**Throwable reconnaissance robot**

**Who needs it, and why**
- Police search teams and university field groups want to see into a building or yard before anyone walks in.
- They drop or toss the robot in, drive it by radio and watch its pictures.

**Goals**
- Lands on its wheels from 1.5 m on concrete and drives on.
- At least 6 m/s on level ground on a full charge. Climbs short 20° grass slopes.
- Works 4.5 hours at an average draw of 50 W.
- The main camera tilts 30° up and 15° down.
- Pictures and control over 500 m of open ground.
- Comes to rest by itself on level ground if the radio link fails.
- Two sensor sets can be swapped with hand tools in 15 minutes.

**Limits**
- 12 kg at most.
- At most 600 mm wide, 330 mm high and 550 mm long.
- 70 mm clear under the body.

**Must fit**
- The buyers' software runs on three PC/104-Plus boards, 90.2 x 95.9 mm, with 15.24 mm between boards, and an 802.11b PC Card, 85.6 x 54 x 5 mm.
- The buyers' 42 V charger, with an XT30 plug, and a USB lead for service.

**Environment**
- Outdoors in rain, mud and dust, in air up to 35 °C, over rubble and broken glass.

**Volume and cost**
- Five a year.
- Material and bought units under €9,000 a robot. Tooling under €1,500 in all.

**Maker**
- A small builder of special vehicles with general machining, sheet metal, welding, printing and electronics benches. Outside suppliers do castings, mouldings, springs, heat treatment, coatings, composites and gears.

**Design reasoning**

**What the landing and the slope ask for**

Landing sets the strength. At my estimated 13.7 kg, a 1.5 m drop brings 13.7 x 9.81 x 1.5 = 202 J, or 101 J a wheel. If tyre and ground give 29 mm at an even force, each wheel sees 3.5 kN and the body 7,000 / 13.7 = 511 m/s². A tyre's force rises as it squashes, so the real peak needs a drop test.

A 20° slope takes 46 N, and about 6 N more for rolling on grass. That is 52 N, or 3.8 N m a wheel at 145 mm radius, before the tail's drag.

**Two big wheels and a tail**

Four wheels would stand without a tail. With axles at the mid-height of a 133 mm body and 70 mm below it, though, each wheel must be at least 273 mm across. Two in line then take 546 of the 550 mm allowed, and four tyres of 2.3 kg are 9.2 of the 12 kg. I use two 290 mm wheels on the ends of a tube and steer by their difference in speed. The antennas end 108 mm from the axle, inside the tyres' 145 mm, so the robot can land either way up on flat ground.

The tail takes the drive's reaction. Its ball touches 320 mm behind the axle. At peak drive the load there is (2 x 5.5 + 1.6) / 0.32 = 39 N. The tail is a 25 mm polyurethane rod, because a rigid arm would take a landing as a lever. Bending at the mount's mouth is 37 N x 243 mm / 1,534 mm³ = 5.9 MPa. The 44 mm ball is stainless steel: its 0.25 kg gives 0.8 of the 1.6 N m that keeps the tail down in braking.

**The tube is sized by boards and batteries**

The three computer boards lie flat above a power board, with two battery packs end to end below the deck. The top board's corner is 62.2 mm from the axle and the battery tray's corner 62.6 mm. A 124 mm bore would foul both. I take 129 mm with a 2 mm wall, 334 mm long.

The tube is titanium grade 2. Aluminium with the same wall would save about 0.5 kg, but it is a third less stiff and depends on a finish that concrete scrapes off. Steel would add about 0.8 kg. The tube is bored, honed and milled, and its ends are opened to 130 mm for the bulkheads.

**Tyres that can't go flat**

Moulding our own tyre would break the tooling limit, so I buy a foam-filled 4.10/3.50-6 stud tyre. Air in place of the 1.3 kg of filling would save 2.6 kg on the pair and meet the mass limit, but one piece of glass would end the mission. I keep the foam.

Each rim is two identical 2 mm aluminium spinnings, so one former serves all four. Bolting them together squeezes each bead by 1 mm. The wheel covers are cut from ASA sheet, which needs no mould.

**Wheel drives**

Each wheel has a 150 W brushed motor giving 0.21 N m at 6,700 rpm. For 6 m/s the wheel must turn at 395 rpm, so the reduction can't exceed 17 to 1. One spur stage of 14 to 1 with a 15-tooth, module 1 pinion needs a 212 mm gear. Two stages, 52/14 and 57/15, give 14.1 to 1 inside the tube.

- Speed: 6,700 / 14.1 = 475 rpm, or 7.2 m/s.
- Torque: 2.8 N m rated and 5.5 N m peak a wheel, against the 3.8 N m needed.
- Push: 39 N rated and 76 N peak for the pair. At peak, 76 - 52 = 24 N is left to drag the tail's ball, enough up to a friction of 24 / 39 = 0.6. The slope is therefore a short effort.

A motor on the axle would fill the space for the sensors, a bay at each end of the tube. I set it 41.5 mm off, toward the rear, and leave the front to the windows.

The wheel's load acts 60.8 mm outside the outer bearing, and the bearings are 36.9 mm apart. At 3.5 kN the outer needle bearing carries 9.3 kN against a static rating of 32.5, and the inner one 5.8 against 17. The 25 mm shaft, drilled 13 mm hollow, sees 213 N m / 1,422 mm³ = 150 MPa. Shaft and gears are case-hardened 16MnCr5: the needles run straight on the shaft.

The gearbox housing is also the tube's end bulkhead. It is 7075, turned and then pocketed between ribs. A greased O-ring and ten radial M6 screws close each end.

**Looking out of a metal tube**

Two polycarbonate panes face 30° above level, one for each bay. In the right bay a micro servo tilts the camera 40° up and 20° down. The line of sight clears the window's surround by about 4 mm at the upper end of the travel and 2 mm at the lower. The moving 0.02 kg, with its weight taken 10 mm off the axis, needs 0.002 N m at rest and 0.1 N m in a landing. The servo gives 0.06 rated and 0.18 peak.

Radio doesn't pass through titanium, so two stub antennas and a video puck stand on top.

**Power and heat**

The packs hold 2 x 118 = 236 Wh. They ride on foam strips with room to swell, and their plugs hang on short leads so that a landing doesn't load the contacts. The connectors for charger and USB belong behind a gasketed cover.

The processor's 6 W leaves through an aluminium bridge to both inner frames and so to the tube. Without it the heat would have to cross still air in a sealed body.

**Leads, assembly and service**

All leads run inside, and those to the bays pass through openings in the frames. The camera's two have slack loops. The drives' plugs mate as the drives slide home, and their sockets float to find them.

Deck, boards, frames and tray are joined and wired on the bench. This chassis slides into the tube against a pin and is screwed from outside. Packs, sensor modules and drives follow from the ends, and wheels go on last. For service, ten screws free a drive, which comes out with its wheel on. Three more screws free a sensor module. Both bays use the same folded carrier.

**Check against the brief**

- Drop from 1.5 m: to be tested.
- Speed: met, 7.2 m/s on a full charge against 6.
- 20° slope: the torque is there unless the ball's friction passes 0.6; that, grip and motor heat are to be tested.
- 4.5 hours at 50 W: to be tested. Capacity gives 4.7 hours, so aged or cold packs will fall short. Bigger packs would need a longer tube and add mass, so I ask the buyer: must aged or cold ones still last 4.5 hours?
- Camera tilt: met, 40° up and 20° down against 30° and 15°. At 20° down the window's lower edge hides much of the picture's lower half; how much is to be tested. If too little shows at 15°, the window must reach lower.
- 500 m radio reach: to be tested.
- Rest after link loss: to be tested.
- Sensor swap in 15 minutes: to be tested.
- Mass: missed, about 13.7 kg against 12. The foam filling is the largest avoidable share. It must shrink by 1.7 / 2 = 0.85 kg a tyre, to 0.45 kg, and by the holding brakes' weight besides; whether it then survives landings is to be tested.
- Width, height and length: met, 536, 290 and 487 mm against 600, 330 and 550.
- Ground clearance: met, 78 mm against 70.
- Computer boards and radio card: met, three boards of 90.2 x 95.9 mm with 15.24 mm between them, and a slot for the 85.6 x 54 x 5 mm card.
- Charger and USB: not shown yet. The 56 x 17 mm port is drawn, but the XT30 and USB sockets must still be placed on the power board.
- Rain, mud and dust, 35 °C air, rubble and broken glass: to be tested.
- Cost: not costed; parts and tooling must be priced against €9,000 and €1,500 before release. The stock tyre, sheet-cut covers, identical rim halves and shared carrier serve it.

Braking is the main weak spot. Only 1.6 N m holds the tail down, so the drives ramp at about 0.6 m/s², and a stop from top speed takes 7.2² / 1.2 = 43 m. A harder stop, such as the brake resistors falling in at speed, rolls the hull over on to its ball until driving ahead rights it. Driving nose first down more than about 5° does the same (1.6 / 0.145 = 11 N), so steep slopes are descended backwards. A 43 m stop can run someone down, so the controller must keep to 1.5 m/s, which stops in 1.5² / 1.2 = 1.9 m, until the driver frees full speed. A stop key must brake at full torque even if the hull rolls over; its distance is to be tested. Neither speed limit nor key is in the model yet. The resistors slow the robot but don't hold it on a hill, so holding there is missed. Each motor needs a spring-applied brake of at least 46 x 0.145 / 2 / 14.1 = 0.24 N m. Its place has still to be worked out: the encoders end 1 mm from the processor board, and a longer tube, which adds mass, can gain at most (600 - 536) / 2 = 32 mm at each end. The model that follows has neither these brakes nor the lighter filling, and can't be released without them. Changing a pack means pulling a drive.

design.py (build123d, millimetres) builds the pieces and their assembly, and ends with product, the parts list, where each made piece names the folder of its shop programs. Its other words: bodies: what moves as one, the first standing still; joins: how the copies of a body hold; joints: a tree, each at 0 in the pose drawn; couples: gears, screws, belts and cables; rolls: how it runs on the floor; cables: drawn only; order: each copy with the way it comes from, and how far; show: about six seconds of the product at work; along: threaded on before the wire is fixed; yearly: how many are made in a year; spec: the ratings, loads, sizes and flows of such a product; drives: what moves each axis; tolerances: datums, sizes and fits that matter, by piece. Part 1 of 4:

FILE: design.py
"""A two-wheeled throwable reconnaissance robot on its large foam-filled tyres.

x runs along the axle and the windows face -y. Angles round the hull count from the top toward the front.
Names that end in _X are distances from the midplane along the axle, those in _R distances from the axle.
"""
from math import acos, atan2, cos, degrees, pi, radians, sin, tan

from build123d import *


SIDES = LEFT, RIGHT = -1, 1
ON_BASE = (Align.CENTER, Align.CENTER, Align.MIN)
HANGING = (Align.CENTER, Align.CENTER, Align.MAX)
CLEARANCE = {2: 2.4, 2.5: 2.9, 3: 3.4, 4: 4.5, 5: 5.5, 6: 6.6, 8: 9}
PITCH = {2: 0.4, 2.5: 0.45, 3: 0.5, 4: 0.7, 5: 0.8, 6: 1, 8: 1.25}
CSK = 2.24  # ISO 10642 head diameter over the thread's

# Tyre 4.10/3.50-6 and split rim
TYRE_R, TYRE_W, TYRE_X = 145, 84, 226
AXLE_Z = TYRE_R
TREAD_PITCHES, TREAD_DEPTH, STUD_STEP = 27, 5, 8.2
BEAD_R, BEAD_SQUEEZE = 75.3, 1  # the rubber under the bead wire of a 6 inch tyre gives 0.7; the rim bolts squeeze each bead this much against the filling
STUD = [(0, 12), (3.9, 7.4), (4.3, 4.2), (6.9, 2.6)]  # a quarter of a stud: across, along the tread
RIM_T, RIM_SEAT_R, RIM_DEPTH, RIM_BORE = 2, 76, 35, 40.2  # 6 inch rim; its lips lie inside the sidewalls, which land first
RIM_WEB_FILLET, RIM_HEEL, RIM_LIP_R, RIM_CURL, RIM_CURL_ANGLE = 6, 3, 81, 6, 60
WHEEL_BOLTS, HUB_BOLT_R, RIM_BOLT_R, COVER_POST_R = 4, 31, 56, 60
WHEEL_COVER_D, WHEEL_COVER_T = 161, 2
HUB_X, HUB_D, HUB_PILOT_D, HUB_PILOT_L = 209, 78, 40, 12
HUB_REGISTER_L, HUB_NOSE_D, HUB_POCKET_R, HUB_WALL, HUB_CORNER = 5, 32, 22, 2.5, 3.5
HUB_L = TYRE_X - RIM_T - HUB_X
RETAINER_D, RETAINER_T, RETAINER_EDGE = 30, 6, 1
HUB_FLANGE, HUB_SCALLOP, HUB_BORE, HUB_KEY = 7, 17, 20, (6, 20, 3.5, 2.8)  # DIN 6885 A: width, length, t1, t2

# Hull
HULL_R, HULL_WALL, HULL_END_X = 66.5, 2, 167
BORE_R = HULL_R - HULL_WALL  # bored from a thicker tube and honed through to H8
# Both ends are bored to H8, with a step that lets the O-ring pass the screw holes untouched
SEAT_D, SEAL_BORE, SEAT_L, SEAL_RAMP_X = 130, 129.2, 24, (148.5, 150.2)
END_SCREW_X, END_SCREW_ANGLES, END_SCREW_HOLE = 155, (0, 32, 70, 108, 144, 180, -144, -108, -70, -32), 11
END_SCREW_R, FRAME_SCREW_R = HULL_R - 0.2, HULL_R - 0.1  # tops of the countersunk heads
FRAME_X, FRAME_SCREW_ANGLES = 58.5, (88, 50, 15, -15, -38)
# At the rear, a pin in the hull clocks and stops the chassis, and a pin in each drive runs in a slot of the hull's end
KEY_ANGLE, KEY_PIN, KEY_SLOT_W, KEY_SLOT_X, KEY_TOP_R = -90, (4, 8), 4.1, 151.5, HULL_R - 0.2
PIN_PRESS = 0.02  # a through hole that alone holds an ISO 2338 m6 pin is reamed this much under
KEY_PIN_HOLE = KEY_PIN[0] - PIN_PRESS
WINDOW_X, WINDOW_ANGLE, WINDOW_L, WINDOW_W, WINDOW_CORNER = 108, 60, 52, 38, 5
GASKET_T, GASKET_SET = 1, 0.8  # as cut and as squeezed
PANE_L, PANE_T, PANE_HALF_ANGLE, PANE_R = 62, 2, 22, HULL_R + GASKET_SET  # draped hot over a form, and cooled on it
BAR_ANGLE, BAR_TOP_R, BAR_BACK, BAR_HEEL, BAR_LIP, BAR_BEVEL, BAR_SCREW_STEP, BAR_SEAT_R = 25.5, 74, 4.5, 2.5, 9, (5, 3.5), 23.5, 71.5
BAR_FILLET, BAR_BORE = 1.5, 5
PIR_X, PIR_ANGLE, PIR_RING_D, PIR_HOLE_D, PIR_LENS_D = 90.5, 3, 18, 16, 14
PORT_ANGLE, PORT_L, PORT_W, PORT_CORNER = 90, 56, 17, 3  # passes the 16 x 8 grip of a USB A plug
HATCH_L, HATCH_W, HATCH_TOP_R, HATCH_SCREW_X = 82, 24, 75.5, 33.5
HATCH_GLAND, HATCH_RING, INSERT = (6.5, 0.8), (4, 1), (6, 0.5, 4)  # O-rings under the screw heads; thread, pitch and length of the bushes
BUSH_TOP_R, BUSH_ROOM = BORE_R + 0.1 + INSERT[2], (6.5, 2)  # they stand proud of the hull, and locate gasket and cover
SWITCH_ANGLE, SWITCH_SEAT_D, SWITCH_SEAT_R = 109, 18, HULL_R - 0.7
STUD_D, STUD_PITCH, STUD_HOLE, STUD_END_R = 12, 0.75, 12.2, 58.5  # M12 x 0.75 on antennas and switch
SPOT_D, SPOT_R, SPOT_GLAND_D, SPOT_GLAND_DEPTH, SPOT_BOSS = 22, 65.4, 16, 1.2, (21, 1.2)
ANTENNA_X, FOOT_D, FOOT_TOP_D, FOOT_TOP_R, ANTENNA_TIP_R = 98.5, 38, 17, 77, 108
CAP_D, CAP_SEAM_R, CAP_SIDE_R, CAP_TOP_R = 66, 69, 78, 81
SADDLE_NUT, GLUE_LINE = (22, 18, 4.5), 0.05

# Tail: a whip of 72 Shore D polyurethane, which bends aside in a landing and springs back. It bears on the ground in forward drive; in braking and
# reversing, its weight and the motors' hold 1.6 N m, which is 0.65 m/s2
TAIL_ANGLE, TAIL_BOLT_X, TAIL_BASE, TAIL_BASE_R, TAIL_NOSE_D, TAIL_NOSE_R = -111, 26, (66, 40), 71.5, 36, 100
WHIP_D, WHIP_SEAT_D, WHIP_ROOT_R, TAIL_PIN, TAIL_PIN_R = 25, 25.2, 70, (5, 36), 82
SKID_D, SKID_BACK, SKID_SOCKET, SKID_PIN_Z = 44, 14, 22, -4  # the skid's sizes count from the centre of its ball
BACKING = (TAIL_BASE[0], 20, 6)
SKID_R = (AXLE_Z - SKID_D / 2) / sin(radians(-TAIL_ANGLE - 90))
WHIP_L = SKID_R - SKID_BACK + SKID_SOCKET - WHIP_ROOT_R

# Gearbox: two spur stages, 52/14 x 57/15 = 14.1 to 1
BACKLASH = 0.04
MOTOR_PINION, FIRST_GEAR = (0.8, 14, 0.3), (0.8, 52, -0.3)  # module, teeth, shift
LAY_PINION, OUTPUT_GEAR = (1, 15, 0.3), (1, 57, -0.3)
FIRST_CENTRES = MOTOR_PINION[0] * (MOTOR_PINION[1] + FIRST_GEAR[1]) / 2
LAY_R = LAY_PINION[0] * (LAY_PINION[1] + OUTPUT_GEAR[1]) / 2
MOTOR_R, MOTOR_ANGLE = 41.5, -70
LAY_ANGLE = MOTOR_ANGLE - degrees(acos((MOTOR_R ** 2 + LAY_R ** 2 - FIRST_CENTRES ** 2) / (2 * MOTOR_R * LAY_R)))
MOTOR_D, MOTOR_L, MOTOR_PILOT_D, MOTOR_SHAFT_D, MOTOR_SHAFT_L, MOTOR_SCREW_R, ENCODER_D, ENCODER_L = 40, 71, 15, 6, 20, 11, 22, 9
# A 1.5 m drop puts 3.5 kN on a wheel: 9.3 kN on the HK2520 (static rating 32.5) and 5.8 kN on the HK1816 (17)
WHEEL_BEARING_BORE, WHEEL_BEARING_OD, WHEEL_BEARING_L, WHEEL_BEARING_NEEDLE, WHEEL_BEARING_N, WHEEL_BEARING_WALL = 25, 32, 20, 2.5, 26, 1.0
COVER_BEARING_BORE, COVER_BEARING_OD, COVER_BEARING_L, COVER_BEARING_NEEDLE, COVER_BEARING_N, COVER_BEARING_WALL = 18, 24, 16, 2, 24, 1.0
CUP_SUNK = 0.2
OUTER_WASHER, INNER_WASHER, WASHER_PLAY = (26, 44, 1.5), (18, 32, 1.5), 0.25  # ISO 6525; a side landing's 15 kN is 45 MPa on the smaller
LAY_BEARING, SEAL = (8, 16, 5, 10.6), (25, 32, 4)  # 688: bore, outside, width, inner ring; two-lip seal for the HK2520's bore
OUTER_SEAT, INNER_SEAT, LAY_SEAT = WHEEL_BEARING_OD - 0.035, COVER_BEARING_OD - 0.03, LAY_BEARING[1] + 0.01  # R6 for the cups, H7 so that the 688s float
BORE_LEAD, SMALL_LEAD = 0.5, 0.3
COVER_X, HOUSING_X = 129, 144
COVER_T = HOUSING_X - COVER_X
SPIGOT_D, LAND_D, LAND_L = SEAT_D - 0.06, SEAL_BORE - 0.1, SEAL_RAMP_X[1] - HOUSING_X
SPIGOT_L, FLANGE_D, HOUSING_T, BOSS_D, BOSS_T = HULL_END_X - HOUSING_X, 132, 27, 40, 35.5
GLAND_Z, GLAND_W, GLAND_D, HULL_RING = 1.8, 2.65, 126.1, (126, 2)
GEAR_ROOM_D, GEAR_ROOM_DEPTH, PINION_ROOM_D, OUTER_WASHER_Z, LAY_RELIEF = 61, 10.5, 20, 11, (12, 0.8)
MOTOR_RELIEF = (16, 6)
POCKET_R, POCKET_RIB, POCKET_DEPTH, POCKET_CORNER, SCREW_BOSS_R, LAY_BOSS_D, BREATHER_POCKET = (33, 61.5), 10, 25, 4.5, 47.5, 25, 18.5
# From rib to rib, outer radius and depth. The breather's keeps a floor for its thread; the last two lie under the cover
POCKETS = (*[(*span, POCKET_R[1], POCKET_DEPTH) for span in ((-32, 32), (32, 70), (108, 180), (180, 216))], (70, 108, POCKET_R[1], BREATHER_POCKET),
           (-144, -108, 51.5, POCKET_DEPTH), (-108, -48, 55.5, POCKET_DEPTH))
RIB_STEP, RIB_STEP_DEPTH = (POCKET_R[1] - 9.5, 19, -12, 196), 5  # radius, width, from, to: outside the cover the ribs are lower
FLOOR_SLOT, FLOOR_WEBS, WEB_ANGLE = (26.7, 7), (-94, -32, 32, 108, 180, 236), 12  # round the wheel bearing, with each web in line with a rib
BREATHER_ANGLE, BREATHER_R, BREATHER_THREAD, BREATHER_HEAD = 91, 50, (12, 1.5), (19, 4.5)
COVER_R, COVER_EAR_R, COVER_LOBE_R, COVER_CORNER, COVER_LOBE = 33, 5.5, 62.5, 6.5, (-133, -48)
COVER_SCREWS = ((-32, 36), (32, 36), (108, 36), (180, 36), (COVER_LOBE[0], COVER_LOBE_R - COVER_CORNER))
COVER_DOWELS, DOWEL = ((70, 36), (COVER_LOBE[1], COVER_LOBE_R - COVER_CORNER)), (4, 12)
COVER_BORE, DOWEL_SLIP_D = (7.5, 4.5), DOWEL[0] + 0.03  # counterbore; the cover lifts off its dowels
COVER_FLOOR, COVER_ROOM_D, FIRST_ROOM_D, MOTOR_ROOM_D, MOTOR_FLOOR = 9, 56, 45, 30, 4
COVER_BOSS_D, COVER_BOSS_L, COVER_BOSS_END = 30, 10.5, 1.3
END_PLAY = 0.3
INNER_WASHER_X, OUTER_WASHER_X = COVER_X + COVER_FLOOR - INNER_WASHER[2], HOUSING_X + OUTER_WASHER_Z - OUTER_WASHER[2]
INNER_BEARING_X, OUTER_BEARING_X = INNER_WASHER_X - CUP_SUNK - COVER_BEARING_L, HOUSING_X + OUTER_WASHER_Z + CUP_SUNK
LAY_BEARING_X = (COVER_X + COVER_FLOOR - LAY_BEARING[2], HOUSING_X + GEAR_ROOM_DEPTH)
JOURNALS = [bore - 0.005 for bore in (COVER_BEARING_BORE, WHEEL_BEARING_BORE)]  # h6, hardened and ground for the needles
COLLAR_D, GEAR_BORE, GEAR_PRESS, SHAFT_HOLLOW = 28, 26, 0.05, (13, 81)
SHAFT_END_X, SHAFT_THREAD_L = HUB_X + HUB_L + HUB_PILOT_L - 1, 20
COLLAR_X, HUB_KEY_X = COVER_X + COVER_FLOOR + END_PLAY / 2, (HUB_X + SHAFT_END_X) / 2
OUTPUT_FACE, TOOTH_LEAD = 8.5, 0.8
GEAR_RECESS, RECESS_FILLET, WEB_HOLES = (34, 48, 5.5), 0.5, (6, 8, 12)  # inner and outer diameter, depth; count, diameter, distance from the axis
OUTPUT_GEAR_X = OUTER_WASHER_X - END_PLAY / 2 - OUTPUT_FACE
FIRST_GEAR_X, FIRST_FACE, LAY_SEAT_D, LAY_FACE, PRESS, LAY_JOURNAL_D = 138.5, 5, 10, 10.5, 0.025, LAY_BEARING[0] + 0.004
MOTOR_FLAT, MOTOR_FLAT_L, MOTOR_FACE, PINION_BORE = 0.5, 12, 9, MOTOR_SHAFT_D + 0.02
MOTOR_PINION_X = COVER_X + MOTOR_SHAFT_L - MOTOR_FLAT_L

# Chassis, heights from the axle
FRAME_T, FRAME_R, FRAME_RING_R, FRAME_SILL_Z, FRAME_STRUT, FRAME_CORNER = 8, BORE_R - 0.1, 52.5, -8, (25, 33), 3.5
FRAME_NOTCH, FRAME_CUP, FRAME_EYE_D, FRAME_CUP_WALL, FRAME_LEAD_SLOT = (21, 57.5), (40.8, 5), 33, 3.5, 16
NOTCH_ANGLES, CUP_LEAD, KEY_SLOT_R, KEY_SLOT_CORNER = (0, -SWITCH_ANGLE, SWITCH_ANGLE), 0.8, 57.2, 1.6
DECK_Z, DECK_T, DECK, DECK_SCREW_Y, DECK_NOTCH, DECK_SLOT, DECK_SLOT_Y, OUTER_TAB_X = -13.3, 2, (252, 104), 47, (18, 11), (31, 22), 6.5, 90
TRAY_T, TRAY_BEND_R, TAB_BEND_R, TRAY_L, TRAY_W, TRAY_FLOOR_Z, TRAY_WALL_H, TRAY_TAB_X = 1.2, 9, 1.5, DECK[0], 77, -52.3, 32, (FRAME_X - 10, OUTER_TAB_X + 8)
DECK_WINDOWS, DECK_CORNER = ((27, 17, 40, 26), (27, -17, 40, 26), (92, -26, 50, 24), (76, 25, 20, 26)), 5  # x outboard, y, length, width
LINER_T, LINER_WINGS = 1, (91, 100)
# Each pack rides on two soft strips with a slick face, squeezed a tenth; it has 3 mm to swell, and a pad below to land on
PACK, FLOOR_PAD, SIDE_PAD, END_PAD, STRIP, STRIP_Y, FILM_T = (124.5, 74, 31), (120, 36, 2), (248, 20, 1), (68, 26, 2), (120, 8, 5), 24, 0.5
DIVIDER_T, DIVIDER_W, DIVIDER_CORNER, TONGUE_W, TONGUE_Y, TONGUE_PLAY = 2, 70, 7, 10, 16, 0.3
STRAP_W, STRAP_T, STRAP_X, STRAP_DROP = 20, 0.8, (80, 141), 12
UNDER_DECK_Z = DECK_Z - DECK_T
PACK_X, PACK_TOP_Z = DIVIDER_T / 2 + END_PAD[2] + PACK[0] / 2, UNDER_DECK_Z - LINER_T
# Drives plug in as they slide home; a pack's plug hangs on three arched leads, so that the pack can move in its padding. The sockets float on two standoffs each
PLUG_Z, SOCKET_H, SOCKET_L, SOCKET_FLOAT, PLUG_NOSE, PLUG_GAP = DECK_Z + 3.1, 6, 12, 0.3, 6, 1
PACK_SOCKET, DRIVE_SOCKET = (104, 0, 16), (119, 32, 22)  # x of the mouth, y, width
PACK_LEADS = ((2.4, "red", 115.3, 1), (2.4, "black", 112.6, 1), (1.4, "white", 110, 4))  # diameter, colour, and x and y on the plug
SOCKET_TAIL, SOCKET_POSTS, PLUG_EAR_Y, PLUG_EAR_T = (17, 8, 3.7), (16, 24), 14, 1.6
PCB_T, CLINCH_D, DECK_POST = 1.6, 4.2, 6
MAIN_BOARD, MAIN_BOARD_Z = (104, 120), DECK_Z - DECK_T + DECK_POST
MAIN_NOTCH, PORT_SOCKET_X, BOARD_HOLE, BOARD_CORNER = (16, 15), 18, 3.2, 2
SIDE_PLUGS = {"pack": -22, "bay": -8.5, "motor": 5, "encoder": 17.5}  # y, on both ends of the board
TOP_PLUGS = {"switch": (0, -39), "monitor": (34, -38), "usb": (-PORT_SOCKET_X, -35.5), "power": (18, 54), "link": (30, 54)}
PC104, PC104_GAP = (95.9, 90.2), 15.24  # PC/104-Plus board and stacking gap
PC104_HOLES = ((-42.9, -40), (-42.9, 40), (42.9, -37.5), (42.9, 36.2))  # PC/104, component side up, ISA bus at -x
PORT_POSTS = ((-33, -48), (33, -48))
STACK_Z = [MAIN_BOARD_Z + level * (PCB_T + PC104_GAP) for level in range(4)]
CARD_STOP, CARD_STOP_L = (38, 29), 6  # on the right frame's strut
RADIO_CARD, RADIO_CARD_Z = (85.6, 54, 5), PCB_T + 1.5  # PC Card type II
# A bridge leads the processor's heat to both frames, and so to the hull; its ends are bedded in thermal paste
PROCESSOR, HEAT_PAD_T, HEAT_PAD_SET = (0, -8, 36, 36, 8), 1, 0.7  # x, y and size of its block
BRIDGE_T, BRIDGE_BAR, BRIDGE_Y, BRIDGE_SCREW_Y, BRIDGE_CORNER = 4, (2 * FRAME_X - FRAME_T, 12, 8), -51.5, -53.5, 6.5
BRIDGE_TOP_Z = STACK_Z[1] + PCB_T + PROCESSOR[4] + HEAT_PAD_SET + BRIDGE_T

# Sensor bays: x outboard, z toward the window
CARRIER_X, CARRIER_T, CARRIER_BEND_R, CARRIER_END_X, CARRIER_W, CARRIER_R, SHELF_Z = FRAME_X + FRAME_T / 2, 2, 2, 127, 52, 61.5, 23
CARRIER_PIN, CARRIER_SCREWS, GUIDE_PIN, GUIDE_PIN_SUNK = (19.8, 54), [(-19.8, 54), (-22.5, 29.5), (22.5, 29.5)], (3, 10), 6
GUIDE_PIN_HOLE = GUIDE_PIN[0] - PIN_PRESS
LEVEL = 90 - WINDOW_ANGLE  # the windows look up by this much, so the sensors are turned down
TILT_Y, TILT_Z, TILT_UP, TILT_DOWN, SERVO_HOLES, SERVO_WINDOW = 11, 42, 40, 20, (-19.2, 8.6), (-5.3, 23.3, 12.7)
SERVO_X, SPLINE_D, SPLINE_TOP = CARRIER_X + CARRIER_T, 4.8, 13.8
CRADLE_X, CRADLE_L, CRADLE_W, CRADLE_Z, CRADLE_FLOOR, CRADLE_CHEEKS, CRADLE_SCREW_Y = 76, 34, 20, (-10.5, 5.5), 2.5, (5, 4), 6.5
CAMERA = (20, 20, 13)
CAMERA_X = CRADLE_X + CRADLE_L - CRADLE_CHEEKS[1] - CAMERA[0] / 2
WEDGE_X, WEDGE_SCREW_Y, WEDGE_FOOT, WEDGE_PLATE, WEDGE_CORNER = 118.5, (0, 15.5), (-4, 19, 4.5), (33, 6), 3.5  # foot: from y, to y, height
RANGER_SEAT, RANGER_X, RANGER_SCREW_Y = (19.6, 40.4, LEVEL + 15), 122, 14  # y, z, turn: its beam meets the ground 0.65 m ahead
BLOCK_X, CHEEK_T, CHEEK_R = (112.5, 127), 4, 4.5
TRANSMITTER, TRANSMITTER_AT = (22, 16, 8), (100, -11)
USB_SEAT, USB_CAMERA_X, USB_SCREW_Y, USB_WEDGE_X = (11.3, 42.3, LEVEL), 114, 13, (110, 122)
PIR_SCREW_Y, SENSOR_POST = 11, 20
BAY_BOARD, BAY_BOARD_X, BAY_BOARD_HOLES, BAY_POST = (48, 40), 93, [(x, way * 16.5) for x in (-19, 20) for way in SIDES], 10
BAY_BOARD_Z = SHELF_Z - BAY_POST
BAY_PLUGS = {"inlet": (-20.5, 0), "servo": (-0.6, 0), "analog": (7, 9), "digital": (7, -9), "camera": (20.5, 3.7), "transmitter": (20.5, -3.7)}  # x runs inboard


# ---------------------------------------------------------------- places

def polar(angle, r, side=RIGHT):
    """A point of the hull's section, seen from that end."""
    return -side * r * sin(radians(angle)), r * cos(radians(angle))


def heading(a, b):
    return degrees(atan2(b[1] - a[1], b[0] - a[0]))


def radial(x, angle, r):
    """On the hull about its own axis; z points outward."""
    return Pos(x, 0, 0) * Rot(angle, 0, 0) * Pos(0, 0, r)


def spoke(angle, r, z, side):
    """On the rim of a disc that lies across the hull; z points outward."""
    out = polar(angle, 1, side)
    return Location(Plane((out[0] * r, out[1] * r, z), x_dir=(0, 0, 1), z_dir=(*out, 0)))


def ring(r, count, start=0):
    return [(r * cos(radians(start + 360 * k / count)), r * sin(radians(start + 360 * k / count))) for k in range(count)]


def motor_screws(side):
    motor = polar(MOTOR_ANGLE, MOTOR_R, side)
    return [(motor[0] + x, motor[1] + y) for x, y in ring(MOTOR_SCREW_R, 3, heading(motor, polar(LAY_ANGLE, LAY_R, side)) + 180)]


def plug_screws(side):
    return [(side * (DRIVE_SOCKET[1] + way * PLUG_EAR_Y), PLUG_Z) for way in SIDES]


def bay_point(y, z, side):
    """A point of a sensor bay in the hull's section."""
    up, along = polar(WINDOW_ANGLE, z, side), polar(WINDOW_ANGLE - 90, y, side)
    return up[0] + along[0], up[1] + along[1]


# ---------------------------------------------------------------- features

def turned(*profile):
    """A revolve about z of a closed outline of (r, z)."""
    with BuildPart(mode=Mode.PRIVATE) as part:
        with BuildSketch(Plane.XZ):
            Polygon(*profile, align=None)
        revolve(axis=Axis.Z)
    return part.part


def blind_hole(d, depth, drill=None, drill_depth=None):
    """What a drill with a 118 degree point takes out below z = 0; a tapped hole has its thread over the pilot."""
    drill, drill_depth = drill or d, drill_depth or depth
    pilot = [(drill / 2, -depth), (drill / 2, -drill_depth)] if drill < d else []
    return turned((0, 1), (d / 2, 1), (d / 2, -depth), *pilot, (0, -drill_depth - 0.3 * drill))


def tap_depths(d, reach):
    """Thread and pilot depth for a screw that goes in by reach."""
    thread = round(reach + 1.6 * PITCH[d] + 0.05, 1)
    return thread, round(thread + 1.6 * PITCH[d] + 0.05, 1)


def tapped_hole(d, reach):
    thread, pilot = tap_depths(d, reach)
    return blind_hole(d, thread, round(d - PITCH[d], 2), pilot)


def countersink(d, hole, depth):
    """The seat of an ISO 10642 head whose top lies at z = 0."""
    top = CSK * d / 2
    return turned((0, 1), (top + 1, 1), (hole / 2, hole / 2 - top), (hole / 2, -depth), (0, -depth))


def gear_outline(module, teeth, shift):
    """Involute teeth of 20 degrees, the first on +x."""
    pitch, alpha = module * teeth / 2, radians(20)
    base, tip, root = pitch * cos(alpha), pitch + module * (1 + shift), pitch - module * (1.25 - shift)
    half = (module * (pi / 2 + 2 * shift * tan(alpha)) - BACKLASH) / (2 * pitch) + tan(alpha) - alpha
    low = max(base, root)
    flank = [(r, half - tan(acos(base / r)) + acos(base / r)) for r in (low + (tip - low) * f for f in (0, 0.1, 0.3, 0.6, 1))]
    with BuildSketch(mode=Mode.PRIVATE) as outline:
        with BuildLine():
            for k in range(teeth):
                at = lambda r, a: (r * cos(2 * pi * k / teeth + a), r * sin(2 * pi * k / teeth + a))
                for way in (-1, 1):
                    Spline(*[at(r, way * a) for r, a in flank])
                    if root < low:
                        Line(at(root, way * flank[0][1]), at(low, way * flank[0][1]))
                ThreePointArc(at(tip, -flank[-1][1]), at(tip, 0), at(tip, flank[-1][1]))
                ThreePointArc(at(root, flank[0][1]), at(root, pi / teeth), at(root, 2 * pi / teeth - flank[0][1]))
        make_face()
    return outline.sketch


def tip_d(module, teeth, shift):
    return module * (teeth + 2 + 2 * shift)


def rounded(shape, r):
    """The same outline with no corner sharper than r: what a cutter can clear of it."""
    with BuildSketch(mode=Mode.PRIVATE) as outline:
        make_face(shape.face().outer_wire().offset_2d(-r).offset_2d(r).edges())
    return outline.sketch


def arc_slot(r, width, start, stop, side):
    """About the axle; the angles are those of its ends' centres."""
    with BuildSketch(mode=Mode.PRIVATE) as slot:
        SlotArc(Edge.make_three_point_arc(*[polar(a, r, side) for a in (start, (start + stop) / 2, stop)]), width)
    return slot.sketch


def tooth_lead(teeth, size=TOOTH_LEAD):
    """What that chamfer takes off below z = 0."""
    tip = tip_d(*teeth) / 2
    return turned((tip - size - 1, 1), (tip + 1, 1), (tip + 1, -size - 1))


def lead_in(d, size=SMALL_LEAD):
    """The chamfer at a bore's mouth on z = 0."""
    return turned((0, 0), (d / 2 + size, 0), (d / 2 - size, -2 * size), (0, -2 * size))


def curved_sheet(r, thickness, half_angle, length):
    """A piece of a tube about x, with its crown on +z."""
    with BuildPart(mode=Mode.PRIVATE) as part:
        with BuildSketch(Plane.XZ):
            with Locations((0, r + thickness / 2)):
                Rectangle(length, thickness)
        revolve(axis=Axis.X, revolution_arc=2 * half_angle)
    return part.part.rotate(Axis.X, -half_angle)


# ---------------------------------------------------------------- hull and its fittings

SEAT_LEAD, HULL_EDGE = (0.3, 1), 0.4


def seat_profile():
    """(r, x) from the hull's end inward."""
    return [(SEAT_D / 2 + SEAT_LEAD[0], HULL_END_X), (SEAT_D / 2, HULL_END_X - SEAT_LEAD[1]), (SEAT_D / 2, SEAL_RAMP_X[1]), (SEAL_BORE / 2, SEAL_RAMP_X[0]),
            (SEAL_BORE / 2, HULL_END_X - SEAT_L)]


def make_hull():
    with BuildPart() as hull:
        with BuildSketch():
            with Locations((0, BORE_R)):
                Rectangle(2 * HULL_END_X, HULL_WALL, align=(Align.CENTER, Align.MIN))
            for side in SIDES:
                Polygon(*[(side * x, r) for r, x in [(BORE_R, HULL_END_X - SEAT_L), (BORE_R, HULL_END_X), *seat_profile()]][::side], align=None, mode=Mode.SUBTRACT)
        revolve(axis=Axis.X)
        chamfer([e for e in hull.edges().filter_by(GeomType.CIRCLE) if abs(e.radius - HULL_R) < 1e-6], HULL_EDGE)
        with BuildSketch(*[Plane(radial(side * WINDOW_X, WINDOW_ANGLE, HULL_R)) for side in SIDES]):
            RectangleRounded(WINDOW_L, WINDOW_W, WINDOW_CORNER)
        extrude(amount=-10, mode=Mode.SUBTRACT)
        with BuildSketch(Plane(radial(0, PORT_ANGLE, HULL_R))):
            RectangleRounded(PORT_L, PORT_W, PORT_CORNER)
        extrude(amount=-10, mode=Mode.SUBTRACT)
        with Locations(*[radial(x, 0, SPOT_R) for x in (-ANTENNA_X, 0, ANTENNA_X)]):
            Cylinder(SPOT_D / 2, 3, align=ON_BASE, mode=Mode.SUBTRACT)
            Cylinder(STUD_HOLE / 2, 6, align=HANGING, mode=Mode.SUBTRACT)
        with Locations(radial(0, SWITCH_ANGLE, SWITCH_SEAT_R)):
            Cylinder(SWITCH_SEAT_D / 2, 3, align=ON_BASE, mode=Mode.SUBTRACT)
            Cylinder(STUD_HOLE / 2, 6, align=HANGING, mode=Mode.SUBTRACT)
        with Locations(*[radial(side * END_SCREW_X, a, END_SCREW_R) for side in SIDES for a in END_SCREW_ANGLES]):
            add(countersink(6, END_SCREW_HOLE, 6), mode=Mode.SUBTRACT)
        with Locations(*[radial(side * FRAME_X, a, FRAME_SCREW_R) for side in SIDES for a in FRAME_SCREW_ANGLES]):
            add(countersink(3, CLEARANCE[3], 6), mode=Mode.SUBTRACT)
        with BuildSketch(Plane(radial(0, KEY_ANGLE, HULL_R))):
            with GridLocations(2 * HULL_END_X, 0, 2, 1):
                SlotOverall(2 * (HULL_END_X - KEY_SLOT_X), KEY_SLOT_W)
        extrude(amount=-2 * HULL_WALL, mode=Mode.SUBTRACT)
        for d, holes in ((2.5, BAR_SCREWS), (INSERT[0], HATCH_SCREWS), (CLEARANCE[6], TAIL_BOLTS), (KEY_PIN_HOLE, [(FRAME_X, KEY_ANGLE)])):
            with Locations(*[radial(x, a, HULL_R) for x, a in holes]):
                Cylinder(d / 2, 10, mode=Mode.SUBTRACT)
    return hull.part


BAR_SCREWS = [(side * WINDOW_X + k * BAR_SCREW_STEP, WINDOW_ANGLE + way * BAR_ANGLE) for side in SIDES for way in (-1, 1) for k in (-1, 0, 1)]
HATCH_SCREWS = [(side * HATCH_SCREW_X, PORT_ANGLE) for side in SIDES]
TAIL_BOLTS = [(side * TAIL_BOLT_X, TAIL_ANGLE) for side in SIDES]


def make_pane():
    with BuildPart() as pane:
        with Locations((0, 0, -PANE_R)):
            add(curved_sheet(PANE_R, PANE_T, PANE_HALF_ANGLE, PANE_L))
    return pane.part


def make_sensor_pane():
    """The left pane, pierced for the pyroelectric sensor's lens."""
    with BuildPart() as pane:
        add(make_pane())
        with Locations(Pos(0, 0, -PANE_R) * radial(WINDOW_X - PIR_X, -PIR_ANGLE, PANE_R)):
            Cylinder(PIR_HOLE_D / 2, 12, mode=Mode.SUBTRACT)
    return pane.part


def make_window_gasket():
    with BuildPart() as gasket:
        with Locations((0, 0, -HULL_R)):
            add(curved_sheet(HULL_R, GASKET_T, PANE_HALF_ANGLE, PANE_L))
        with BuildSketch():
            RectangleRounded(WINDOW_L, WINDOW_W, WINDOW_CORNER)
        extrude(amount=8, both=True, mode=Mode.SUBTRACT)
    return gasket.part


def make_window_bar():
    """The heel stands on the hull and the lip holds the pane down."""
    top, lip = BAR_TOP_R - HULL_R, PANE_R + PANE_T
    with BuildPart() as bar:
        with BuildSketch(Plane.YZ) as section:
            Polygon((-BAR_BACK, -3), (BAR_LIP, -3), (BAR_LIP, top - BAR_BEVEL[1]), (BAR_LIP - BAR_BEVEL[0], top), (-BAR_BACK, top), align=None)
            with BuildSketch(mode=Mode.SUBTRACT) as rebate:
                with Locations((0, -HULL_R)):
                    Circle(lip)
                with Locations((BAR_HEEL, -10)):
                    Rectangle(20, 20, align=Align.MIN, mode=Mode.INTERSECT)
                fillet(rebate.vertices().group_by(Axis.X)[0].sort_by(Axis.Y)[-1], BAR_FILLET)
            with Locations((0, -HULL_R)):
                Circle(HULL_R, mode=Mode.SUBTRACT)
        extrude(amount=PANE_L / 2, both=True)
        with Locations((0, 0, top)):
            with GridLocations(BAR_SCREW_STEP, 0, 3, 1):
                CounterBoreHole(CLEARANCE[2.5] / 2, BAR_BORE / 2, BAR_TOP_R - BAR_SEAT_R)
    return bar.part


RING_SPIGOT, RING_H, RING_BORE, RING_EDGE, LENS_SEAL = (PIR_HOLE_D - 0.2, 2.5), 1.5, 12, 0.5, 0.85


def make_lens_ring():
    spigot, depth = RING_SPIGOT
    with BuildPart() as bezel:
        with BuildSketch(Plane.XZ):
            Polygon((RING_BORE / 2, -depth), (spigot / 2, -depth), (spigot / 2, 0), (PIR_RING_D / 2, 0), (PIR_RING_D / 2, RING_H - RING_EDGE),
                    (PIR_RING_D / 2 - RING_EDGE, RING_H), (PIR_LENS_D / 2, RING_H), (PIR_LENS_D / 2, 0), (RING_BORE / 2, 0), align=None)
        revolve(axis=Axis.Z)
    return bezel.part


HATCH_CORNER, HATCH_EDGE = 1, 0.6


def make_port_cover():
    top = HATCH_TOP_R - PANE_R
    with BuildPart() as cover:
        with BuildSketch(Plane.XY.offset(top)):
            RectangleRounded(HATCH_L, HATCH_W, HATCH_CORNER)
        extrude(amount=-top - 2)
        chamfer(cover.faces().sort_by(Axis.Z)[-1].edges(), HATCH_EDGE)
        with Locations((0, 0, -PANE_R)):
            Cylinder(PANE_R, 2 * HATCH_L, rotation=(0, 90, 0), mode=Mode.SUBTRACT)
        with Locations((0, 0, top)):
            with GridLocations(2 * HATCH_SCREW_X, 0, 2, 1):
                CounterBoreHole(CLEARANCE[4] / 2, HATCH_GLAND[0] / 2, HATCH_GLAND[1])
        with Locations((0, 0, BUSH_ROOM[1])):
            with GridLocations(2 * HATCH_SCREW_X, 0, 2, 1):
                Cylinder(BUSH_ROOM[0] / 2, top, align=HANGING, mode=Mode.SUBTRACT)
    return cover.part


def make_port_bush():
    """Takes the wear of a screw that comes out at every charge; it lies flush with the hull's bore."""
    with BuildPart() as bush:
        Cylinder(INSERT[0] / 2, INSERT[2], align=HANGING)
        Hole(2)
    return bush.part


HATCH_HALF_ANGLE, HATCH_GASKET_L = 10, 81


def make_port_gasket():
    with BuildPart() as gasket:
        with Locations((0, 0, -HULL_R)):
            add(curved_sheet(HULL_R, GASKET_T, HATCH_HALF_ANGLE, HATCH_GASKET_L))
        with BuildSketch():
            RectangleRounded(PORT_L, PORT_W, PORT_CORNER)
            with GridLocations(2 * HATCH_SCREW_X, 0, 2, 1):
                Circle(BUSH_ROOM[0] / 2)
        extrude(amount=4, both=True, mode=Mode.SUBTRACT)
    return gasket.part


FOOT_RIM, FOOT_GLAND = 1, (14.6, 0.8)


def make_antenna_foot():
    boss, rise = SPOT_BOSS
    with BuildPart() as foot:
        with BuildSketch(Plane.XZ):
            Polygon((STUD_HOLE / 2, 0), (boss / 2, 0), (boss / 2, rise), (FOOT_D / 2, rise), (FOOT_D / 2, rise + FOOT_RIM),
                    (FOOT_TOP_D / 2, FOOT_TOP_R - SPOT_R), (STUD_HOLE / 2, FOOT_TOP_R - SPOT_R), align=None)
        revolve(axis=Axis.Z)
        with Locations((0, 0, FOOT_TOP_R - SPOT_R)):
            Hole(FOOT_GLAND[0] / 2, FOOT_GLAND[1])
        Hole(SPOT_GLAND_D / 2, SPOT_GLAND_DEPTH)
    return foot.part


NUT_CORNER = 3


def nut_plate(size, d, holes):
    """A tapped plate whose back lies in the hull's bore, with its crown at z = 0."""
    with BuildPart(mode=Mode.PRIVATE) as plate:
        with BuildSketch():
            RectangleRounded(*size[:2], NUT_CORNER)
        extrude(amount=-size[2])
        with Locations((0, 0, -BORE_R)):
            Cylinder(BORE_R, 2 * size[0], rotation=(0, 90, 0), mode=Mode.INTERSECT)
        with Locations(*[(x, 0) for x in holes]):
            Hole(d / 2)
    return plate.part


def make_saddle_nut():
    return nut_plate(SADDLE_NUT, STUD_D, [0])


# ---------------------------------------------------------------- tail

def make_tail_backing():
    return nut_plate(BACKING, 6, [x for x, _ in TAIL_BOLTS])


TAIL_ROOT_FILLET, TAIL_BASE_CORNER, SOCKET_LEAD, SKID_EDGE = 1, 6, 2, 3


def make_tail_mount():
    base, nose = TAIL_BASE_R - HULL_R, TAIL_NOSE_R - HULL_R
    with BuildPart() as mount:
        with BuildSketch(Plane.XY.offset(base)):
            RectangleRounded(*TAIL_BASE, TAIL_BASE_CORNER)
        extrude(amount=-base - 4)
        Cylinder(TAIL_NOSE_D / 2, nose, align=ON_BASE)
        fillet(mount.faces().filter_by(Plane.XY).sort_by(Axis.Z)[1].inner_wires()[0].edges(), TAIL_ROOT_FILLET)
        with Locations((0, 0, -HULL_R)):
            Cylinder(HULL_R, 2 * TAIL_BASE[0], rotation=(0, 90, 0), mode=Mode.SUBTRACT)
        with Locations((0, 0, nose)):
            Hole(WHIP_SEAT_D / 2, TAIL_NOSE_R - WHIP_ROOT_R)
            add(lead_in(WHIP_SEAT_D, SOCKET_LEAD), mode=Mode.SUBTRACT)
        with GridLocations(2 * TAIL_BOLT_X, 0, 2, 1):
            Hole(CLEARANCE[6] / 2)
        with Locations(Pos(0, 0, TAIL_PIN_R - HULL_R) * Rot(0, 90, 0)):
            Hole(TAIL_PIN[0] / 2)
    return mount.part


WHIP_PINS = (TAIL_PIN_R - WHIP_ROOT_R, SKID_R + SKID_PIN_Z - WHIP_ROOT_R)


def make_tail_blade():
    """The whip, cut from rod."""
    with BuildPart() as whip:
        Cylinder(WHIP_D / 2, WHIP_L, align=ON_BASE)
        with Locations(*[Pos(0, 0, z) * Rot(0, 90, 0) for z in WHIP_PINS]):
            Hole(TAIL_PIN[0] / 2)
    return whip.part


def make_tail_skid():
    """A ball, so that it slides either way up; its weight lets the hull brake and reverse."""
    r = SKID_D / 2
    with BuildPart() as skid:
        with BuildSketch(Plane.XZ):
            with BuildLine():
                back = Polyline((0, r), (0, -SKID_BACK), (r - SKID_EDGE, -SKID_BACK), (r, SKID_EDGE - SKID_BACK), (r, 0))
                RadiusArc(back @ 0, back @ 1, r)
            make_face()
        revolve(axis=Axis.Z)
        with Locations(Location((0, 0, -SKID_BACK), (180, 0, 0))):
            Hole(WHIP_SEAT_D / 2, SKID_SOCKET)
            add(lead_in(WHIP_SEAT_D, SOCKET_LEAD), mode=Mode.SUBTRACT)
        with Locations(Pos(0, 0, SKID_PIN_Z) * Rot(0, 90, 0)):
            Hole(TAIL_PIN[0] / 2)
    return skid.part


# ---------------------------------------------------------------- gearbox

def housing_pocket(side, start, stop, outer_r):
    """Between two ribs; it leaves a boss round each end screw and round the layshaft."""
    with BuildSketch(mode=Mode.PRIVATE) as pocket:
        Polygon(*[(0, 0), polar(start, 100, side), polar(stop, 100, side)][::side], align=None)
        Circle(outer_r, mode=Mode.INTERSECT)
        Circle(POCKET_R[0], mode=Mode.SUBTRACT)
        for angle in (start, stop):
            Rectangle(POCKET_RIB, 200, rotation=side * angle, mode=Mode.SUBTRACT)
        with Locations(*[Location(polar(a, HULL_R, side), side * a + 90) for a in END_SCREW_ANGLES]):
            SlotOverall(2 * (HULL_R - SCREW_BOSS_R), POCKET_RIB, mode=Mode.SUBTRACT)
        with Locations(polar(LAY_ANGLE, LAY_R, side)):
            Circle(LAY_BOSS_D / 2, mode=Mode.SUBTRACT)
    return rounded(pocket.sketch, POCKET_CORNER)


def floor_slots(side):
    return [arc_slot(*FLOOR_SLOT, start + WEB_ANGLE, stop - WEB_ANGLE, side) for start, stop in zip(FLOOR_WEBS, FLOOR_WEBS[1:])]


END_SCREW_REACH, COVER_SCREW_REACH = 12 - (END_SCREW_R - SPIGOT_D / 2), 20 - COVER_T + COVER_BORE[1]
DOWEL_HOLE = (7, 3.8, 7.7)  # reamed depth, pilot drill and its depth
KEY_SUNK, PLUG_SCREW_REACH = KEY_PIN[1] - (KEY_TOP_R - SPIGOT_D / 2), 6 - PLUG_EAR_T


def housing_profile():
    seat, spigot, land, washer = OUTER_SEAT / 2, SPIGOT_D / 2, LAND_D / 2, OUTER_WASHER[1] / 2
    outside = [(land - 0.6, 0), (land, 1), (land, GLAND_Z), (GLAND_D / 2, GLAND_Z), (GLAND_D / 2, GLAND_Z + GLAND_W), (land, GLAND_Z + GLAND_W),
               (land, LAND_L), (spigot, LAND_L + 1), (spigot, SPIGOT_L), (FLANGE_D / 2, SPIGOT_L), (FLANGE_D / 2, HOUSING_T - 3), (FLANGE_D / 2 - 3, HOUSING_T),
               (BOSS_D / 2 + (BOSS_T - HOUSING_T) / 2, HOUSING_T), (BOSS_D / 2, BOSS_T)]
    inside = [(seat + 0.3, BOSS_T), (seat, BOSS_T - 0.8), (seat, OUTER_WASHER_Z + 1), (seat + 0.3, OUTER_WASHER_Z), (washer, OUTER_WASHER_Z),
              (washer, GEAR_ROOM_DEPTH), (GEAR_ROOM_D / 2, GEAR_ROOM_DEPTH), (GEAR_ROOM_D / 2, 0)]
    return outside, inside


def gearbox_housing(side):
    """The hull's end bulkhead; z = 0 is the face that the cover closes."""
    with BuildPart() as housing:
        with BuildSketch(Plane.XZ):
            Polygon(*sum(housing_profile(), []), align=None)
        revolve(axis=Axis.Z)
        for *outline, depth in POCKETS:
            extrude(housing_pocket(side, *outline), amount=depth, dir=(0, 0, 1), mode=Mode.SUBTRACT)
        extrude(arc_slot(*RIB_STEP, side), amount=RIB_STEP_DEPTH, dir=(0, 0, 1), mode=Mode.SUBTRACT)
        for slot in floor_slots(side):
            extrude(slot, amount=POCKET_DEPTH, dir=(0, 0, 1), mode=Mode.SUBTRACT)
        seat_depth = GEAR_ROOM_DEPTH + LAY_BEARING[2]
        with Locations(polar(LAY_ANGLE, LAY_R, side)):
            Cylinder(PINION_ROOM_D / 2, GEAR_ROOM_DEPTH, align=ON_BASE, mode=Mode.SUBTRACT)
            Cylinder(LAY_SEAT / 2, seat_depth, align=ON_BASE, mode=Mode.SUBTRACT)
            Cylinder(LAY_RELIEF[0] / 2, seat_depth + LAY_RELIEF[1], align=ON_BASE, mode=Mode.SUBTRACT)
        with Locations(Location((*polar(LAY_ANGLE, LAY_R, side), GEAR_ROOM_DEPTH), (180, 0, 0))):
            add(lead_in(LAY_SEAT, BORE_LEAD), mode=Mode.SUBTRACT)
        with Locations(polar(MOTOR_ANGLE, MOTOR_R, side)):
            Cylinder(MOTOR_RELIEF[0] / 2, MOTOR_RELIEF[1], align=ON_BASE, mode=Mode.SUBTRACT)
        with Locations(*[Location((*polar(a, r, side), 0), (180, 0, 0)) for a, r in COVER_SCREWS]):
            add(tapped_hole(4, COVER_SCREW_REACH), mode=Mode.SUBTRACT)
        with Locations(*[Location((*polar(a, r, side), 0), (180, 0, 0)) for a, r in COVER_DOWELS]):
            add([blind_hole(DOWEL[0], *DOWEL_HOLE), lead_in(DOWEL[0])], mode=Mode.SUBTRACT)
        with Locations(spoke(KEY_ANGLE, SPIGOT_D / 2, END_SCREW_X - HOUSING_X, side)):
            add(blind_hole(KEY_PIN[0], KEY_SUNK), mode=Mode.SUBTRACT)
        with Locations((*polar(BREATHER_ANGLE, BREATHER_R, side), HOUSING_T)):
            Hole(BREATHER_THREAD[0] / 2)
        with Locations(*[spoke(a, SPIGOT_D / 2, END_SCREW_X - HOUSING_X, side) for a in END_SCREW_ANGLES]):
            add(tapped_hole(6, END_SCREW_REACH), mode=Mode.SUBTRACT)
            add(countersink(END_SCREW_HOLE / CSK, 5, 3), mode=Mode.SUBTRACT)
    return housing.part


def make_right_housing():
    return gearbox_housing(RIGHT)


def make_left_housing():
    return gearbox_housing(LEFT)


def cover_outline(side):
    """A disc over the output gear with ears for screws and dowel, and a lobe to the rear for layshaft and motor."""
    corner_r = COVER_LOBE_R - COVER_CORNER
    lean = degrees(acos((COVER_R - COVER_CORNER) / corner_r))
    with BuildSketch(mode=Mode.PRIVATE) as outline:
        with BuildLine():
            for angle, way in zip(COVER_LOBE, (-1, 1)):
                on_corner = lambda a: Vector(polar(angle, corner_r, side)) + Vector(polar(a, COVER_CORNER, side))
                ThreePointArc(on_corner(angle), on_corner(angle + way * lean / 2), on_corner(angle + way * lean))
                Line(on_corner(angle + way * lean), polar(angle + way * lean, COVER_R, side))
            ThreePointArc(*[polar(a, COVER_LOBE_R, side) for a in (COVER_LOBE[0], sum(COVER_LOBE) / 2, COVER_LOBE[1])])
            ThreePointArc(*[polar(a, COVER_R, side) for a in (COVER_LOBE[1] + lean, 90, COVER_LOBE[0] - lean)])
        make_face()
        with Locations(*[polar(a, r, side) for a, r in COVER_SCREWS + COVER_DOWELS]):
            Circle(COVER_EAR_R)
        make_face(outline.face().outer_wire().offset_2d(COVER_CORNER).offset_2d(-COVER_CORNER).edges())  # fillets at the ears
    return outline.sketch


def gearbox_cover(side):
    """z = 0 is the face that the motor is screwed to. Nothing is pressed between it and the shafts, so it lifts off by hand."""
    lay, motor = polar(LAY_ANGLE, LAY_R, side), polar(MOTOR_ANGLE, MOTOR_R, side)
    lay_floor, washer_floor = COVER_FLOOR - LAY_BEARING[2], INNER_WASHER_X - COVER_X
    with BuildPart() as cover:
        extrude(cover_outline(side), amount=COVER_T, dir=(0, 0, 1))
        Cylinder(COVER_BOSS_D / 2, COVER_BOSS_L, align=HANGING)
        for at, d, floor in (((0, 0), COVER_ROOM_D, COVER_FLOOR), ((0, 0), INNER_WASHER[1], washer_floor), ((0, 0), INNER_SEAT, COVER_BOSS_END - COVER_BOSS_L),
                             (lay, FIRST_ROOM_D, COVER_FLOOR), (lay, LAY_SEAT, lay_floor), (lay, LAY_RELIEF[0], lay_floor - LAY_RELIEF[1]),
                             (motor, MOTOR_ROOM_D, MOTOR_FLOOR), (motor, MOTOR_PILOT_D, 0)):
            with Locations((*at, floor)):
                Cylinder(d / 2, COVER_T - floor, align=ON_BASE, mode=Mode.SUBTRACT)
        for place, d in ((Pos(0, 0, washer_floor), INNER_SEAT), (Pos(*lay, COVER_FLOOR), LAY_SEAT), (Location((*motor, 0), (180, 0, 0)), MOTOR_PILOT_D)):
            with Locations(place):
                add(lead_in(d, BORE_LEAD), mode=Mode.SUBTRACT)
        with Locations(*motor_screws(side)):
            Hole(CLEARANCE[3] / 2)
        with Locations(*[(*polar(a, r, side), COVER_T) for a, r in COVER_DOWELS]):
            Hole(DOWEL_SLIP_D / 2)
            add(lead_in(DOWEL_SLIP_D, BORE_LEAD), mode=Mode.SUBTRACT)
        with Locations(*[Location((*at, 0), (180, 0, 0)) for at in plug_screws(side)]):
            add(tapped_hole(3, PLUG_SCREW_REACH), mode=Mode.SUBTRACT)
        with Locations(*[Location((*polar(a, r, side), 0), (180, 0, 0)) for a, r in COVER_SCREWS]):
            CounterBoreHole(CLEARANCE[4] / 2, COVER_BORE[0] / 2, COVER_BORE[1])
    return cover.part


def make_right_gearbox_cover():
    return gearbox_cover(RIGHT)


def make_left_gearbox_cover():
    return gearbox_cover(LEFT)


SLIP = 0.02  # off the shaft, under a hub that slides on


SHAFT_X = INNER_BEARING_X + CUP_SUNK


def shaft_profile():
    """(r, z) from the inner end."""
    z = lambda x: x - SHAFT_X
    (inner, journal), gear, seat = (d / 2 for d in JOURNALS), (GEAR_BORE + GEAR_PRESS) / 2, (HUB_BORE - SLIP) / 2
    return [(inner - 0.5, 0), (inner, 1), (inner, z(COLLAR_X)), (COLLAR_D / 2, z(COLLAR_X)), (COLLAR_D / 2, z(OUTPUT_GEAR_X)), (gear, z(OUTPUT_GEAR_X)),
            (gear, z(OUTER_WASHER_X) - 0.5), (journal, z(OUTER_WASHER_X) + 1), (journal, z(HUB_X) - 2), (journal - 0.7, z(HUB_X)), (seat, z(HUB_X)),
            (seat, z(SHAFT_END_X) - 0.8), (seat - 0.8, z(SHAFT_END_X))]

def make_output_shaft():
    length, (width, key_l, depth, _) = SHAFT_END_X - SHAFT_X, HUB_KEY
    with BuildPart() as shaft:
        with BuildSketch(Plane.XZ):
            Polygon((0, 0), *shaft_profile(), (0, length), align=None)
        revolve(axis=Axis.Z)
        with BuildSketch(Plane((HUB_BORE / 2 - depth, 0, HUB_KEY_X - SHAFT_X), x_dir=(0, 0, 1), z_dir=(1, 0, 0))):
            SlotOverall(key_l, width)
        extrude(amount=width, mode=Mode.SUBTRACT)
        with Locations((0, 0, length)):
            add(tapped_hole(8, SHAFT_THREAD_L), mode=Mode.SUBTRACT)
        with Locations(Rot(180, 0, 0)):
            add(blind_hole(*SHAFT_HOLLOW), mode=Mode.SUBTRACT)
    return shaft.part


def bore_with_lead_in(d, length, lead):
    return turned((0, 0), (d / 2 + lead, 0), (d / 2, lead), (d / 2, length - lead), (d / 2 + lead, length), (0, length))


def make_output_gear():
    """Pressed against the shaft's collar; its outer face runs on the housing's thrust washer."""
    hub, rim, depth = GEAR_RECESS
    with BuildPart() as gear:
        extrude(gear_outline(*OUTPUT_GEAR), amount=OUTPUT_FACE, dir=(0, 0, 1))
        add(bore_with_lead_in(GEAR_BORE, OUTPUT_FACE, SMALL_LEAD), mode=Mode.SUBTRACT)
        with BuildSketch(Plane.XZ) as recess:
            with Locations((hub / 2, 0)):
                Rectangle((rim - hub) / 2, depth, align=Align.MIN)
            fillet(recess.vertices().group_by(Axis.Y)[-1], RECESS_FILLET)
        revolve(axis=Axis.Z, mode=Mode.SUBTRACT)
    return gear.part


LAY_X = LAY_BEARING_X[0] + END_PLAY
LAY_TEETH_Z = FIRST_GEAR_X + FIRST_FACE - LAY_X
LAY_L = LAY_BEARING_X[1] + LAY_BEARING[2] - LAY_X


def layshaft_profile(teeth_r):
    journal, seat, width = LAY_JOURNAL_D / 2, (LAY_SEAT_D + PRESS) / 2, LAY_BEARING[2]
    return [(journal - 0.4, 0), (journal, 0.4), (journal, width), (seat - 0.2, width), (seat, width + 0.5), (seat, LAY_TEETH_Z), (teeth_r, LAY_TEETH_Z),
            (teeth_r, LAY_TEETH_Z + LAY_FACE), (LAY_SEAT_D / 2, LAY_TEETH_Z + LAY_FACE), (LAY_SEAT_D / 2, LAY_L - width), (journal, LAY_L - width),
            (journal, LAY_L - 0.4), (journal - 0.4, LAY_L)]


def make_layshaft():
    with BuildPart() as shaft:
        with BuildSketch(Plane.XZ):
            Polygon((0, 0), *layshaft_profile(LAY_SEAT_D / 2 + 1), (0, LAY_L), align=None)
        revolve(axis=Axis.Z)
        with BuildSketch(Plane.XY.offset(LAY_TEETH_Z)):
            add(gear_outline(*LAY_PINION))
        extrude(amount=LAY_FACE)
    return shaft.part


def make_first_gear():
    count, hole, r = WEB_HOLES
    with BuildPart() as gear:
        extrude(gear_outline(*FIRST_GEAR), amount=FIRST_FACE, dir=(0, 0, 1))
        add(bore_with_lead_in(LAY_SEAT_D, FIRST_FACE, SMALL_LEAD), mode=Mode.SUBTRACT)
        with Locations(Rot(180, 0, 0)):
            add(tooth_lead(FIRST_GEAR, SMALL_LEAD), mode=Mode.SUBTRACT)
        with PolarLocations(r, count):
            Hole(hole / 2)
    return gear.part


def make_motor_pinion():
    """The flat in its bore takes the torque from the flat of the motor's shaft."""
    with BuildPart() as pinion:
        with BuildSketch():
            add(gear_outline(*MOTOR_PINION))
            with BuildSketch(mode=Mode.SUBTRACT):
                Circle(PINION_BORE / 2)
                with Locations((PINION_BORE / 2 - MOTOR_FLAT, 0)):
                    Rectangle(PINION_BORE, PINION_BORE, align=(Align.MIN, Align.CENTER), mode=Mode.SUBTRACT)
        extrude(amount=MOTOR_FACE, dir=(0, 0, 1))
        with Locations(Rot(180, 0, 0)):
            add(lead_in(PINION_BORE), mode=Mode.SUBTRACT)
        with Locations((0, 0, MOTOR_FACE)):
            add(tooth_lead(MOTOR_PINION), mode=Mode.SUBTRACT)
    return pinion.part


# ---------------------------------------------------------------- wheel

def hub_profile():
    return [(HUB_D / 2 - 1, 0), (HUB_D / 2, 1), (HUB_D / 2, HUB_L - 0.5), (HUB_D / 2 - 0.5, HUB_L), (HUB_PILOT_D / 2, HUB_L),
            (HUB_PILOT_D / 2, HUB_L + HUB_REGISTER_L), (HUB_NOSE_D / 2, HUB_L + HUB_PILOT_L)]


HUB_BOLTS, RIM_BOLTS, COVER_POSTS = ring(HUB_BOLT_R, WHEEL_BOLTS, 45), ring(RIM_BOLT_R, WHEEL_BOLTS), ring(COVER_POST_R, WHEEL_BOLTS, 45)


def hub_scallops():
    """Room for the wheel nuts."""
    with BuildSketch(mode=Mode.PRIVATE) as scallops:
        with PolarLocations(HUB_BOLT_R + HUB_SCALLOP / 2, WHEEL_BOLTS, 45):
            SlotCenterToCenter(HUB_SCALLOP, HUB_SCALLOP)
    return scallops.sketch


def hub_pockets():
    """Between the scallops, under the rim's web."""
    with BuildSketch(mode=Mode.PRIVATE) as pockets:
        Circle(HUB_D / 2 - HUB_WALL)
        Circle(HUB_POCKET_R, mode=Mode.SUBTRACT)
        for turn in (45, 135):
            Rectangle(HUB_D, HUB_SCALLOP + 2 * HUB_WALL, rotation=turn, mode=Mode.SUBTRACT)
        fillet(pockets.vertices(), HUB_CORNER)
    return pockets.sketch


def make_hub():
    length = HUB_L + HUB_PILOT_L
    with BuildPart() as hub:
        with BuildSketch(Plane.XZ):
            Polygon((0, 0), *hub_profile(), (0, length), align=None)
        revolve(axis=Axis.Z)
        add(bore_with_lead_in(HUB_BORE, length, BORE_LEAD), mode=Mode.SUBTRACT)
        Box(HUB_BORE / 2 + HUB_KEY[3], HUB_KEY[0], length, align=(Align.MIN, Align.CENTER, Align.MIN), mode=Mode.SUBTRACT)
        extrude(hub_scallops(), amount=HUB_L - HUB_FLANGE, dir=(0, 0, 1), mode=Mode.SUBTRACT)
        extrude(Pos(0, 0, HUB_WALL) * hub_pockets(), amount=HUB_L - HUB_WALL, dir=(0, 0, 1), mode=Mode.SUBTRACT)
        with Locations(*HUB_BOLTS):
            Hole(CLEARANCE[6] / 2)
    return hub.part


def make_hub_retainer():
    """Draws the hub against the shaft's shoulder."""
    with BuildPart() as retainer:
        Cylinder(RETAINER_D / 2, RETAINER_T, align=ON_BASE)
        chamfer(retainer.edges().sort_by(Axis.Z)[-1], RETAINER_EDGE)
        Hole(CLEARANCE[8] / 2)
    return retainer.part


def rim_line(off):
    """The dished face of a rim half, or the one that lies off below it."""
    wall, curl = RIM_SEAT_R - RIM_T + off, RIM_CURL + off
    web, heel = RIM_WEB_FILLET + off, RIM_HEEL + RIM_T - off
    with BuildLine(mode=Mode.PRIVATE) as line:
        Line((RIM_BORE / 2, RIM_T - off), (wall - web, RIM_T - off))
        corner = JernArc((wall - web, RIM_T - off), (1, 0), web, 90)
        Line(corner @ 1, (wall, RIM_DEPTH - off - heel))
        flange = JernArc((wall, RIM_DEPTH - off - heel), (0, 1), heel, -90)
        Line(flange @ 1, (RIM_LIP_R, RIM_DEPTH - off))
        JernArc((RIM_LIP_R, RIM_DEPTH - off), (1, 0), curl, RIM_CURL_ANGLE)
    return line.wire()


def make_rim_half():
    with BuildPart() as rim:
        with BuildSketch(Plane.XZ):
            with BuildLine():
                faces = [rim_line(0), rim_line(RIM_T)]
                add(faces)
                for pick in (0, -1):
                    Line(*[face.vertices().sort_by(Axis.X)[pick] for face in faces])
            make_face()
        revolve(axis=Axis.Z)
        for d, holes in ((6, HUB_BOLTS + RIM_BOLTS), (3, COVER_POSTS)):
            with Locations(*holes):
                Hole(CLEARANCE[d] / 2)
    return rim.part


def make_wheel_cover():
    """Closes the outer rim; its screws lie flush and are painted to match."""
    with BuildPart() as cover:
        Cylinder(WHEEL_COVER_D / 2, WHEEL_COVER_T, align=ON_BASE)
        with Locations(*[(*at, WHEEL_COVER_T) for at in COVER_POSTS]):
            add(countersink(3, CLEARANCE[3], WHEEL_COVER_T), mode=Mode.SUBTRACT)
    return cover.part
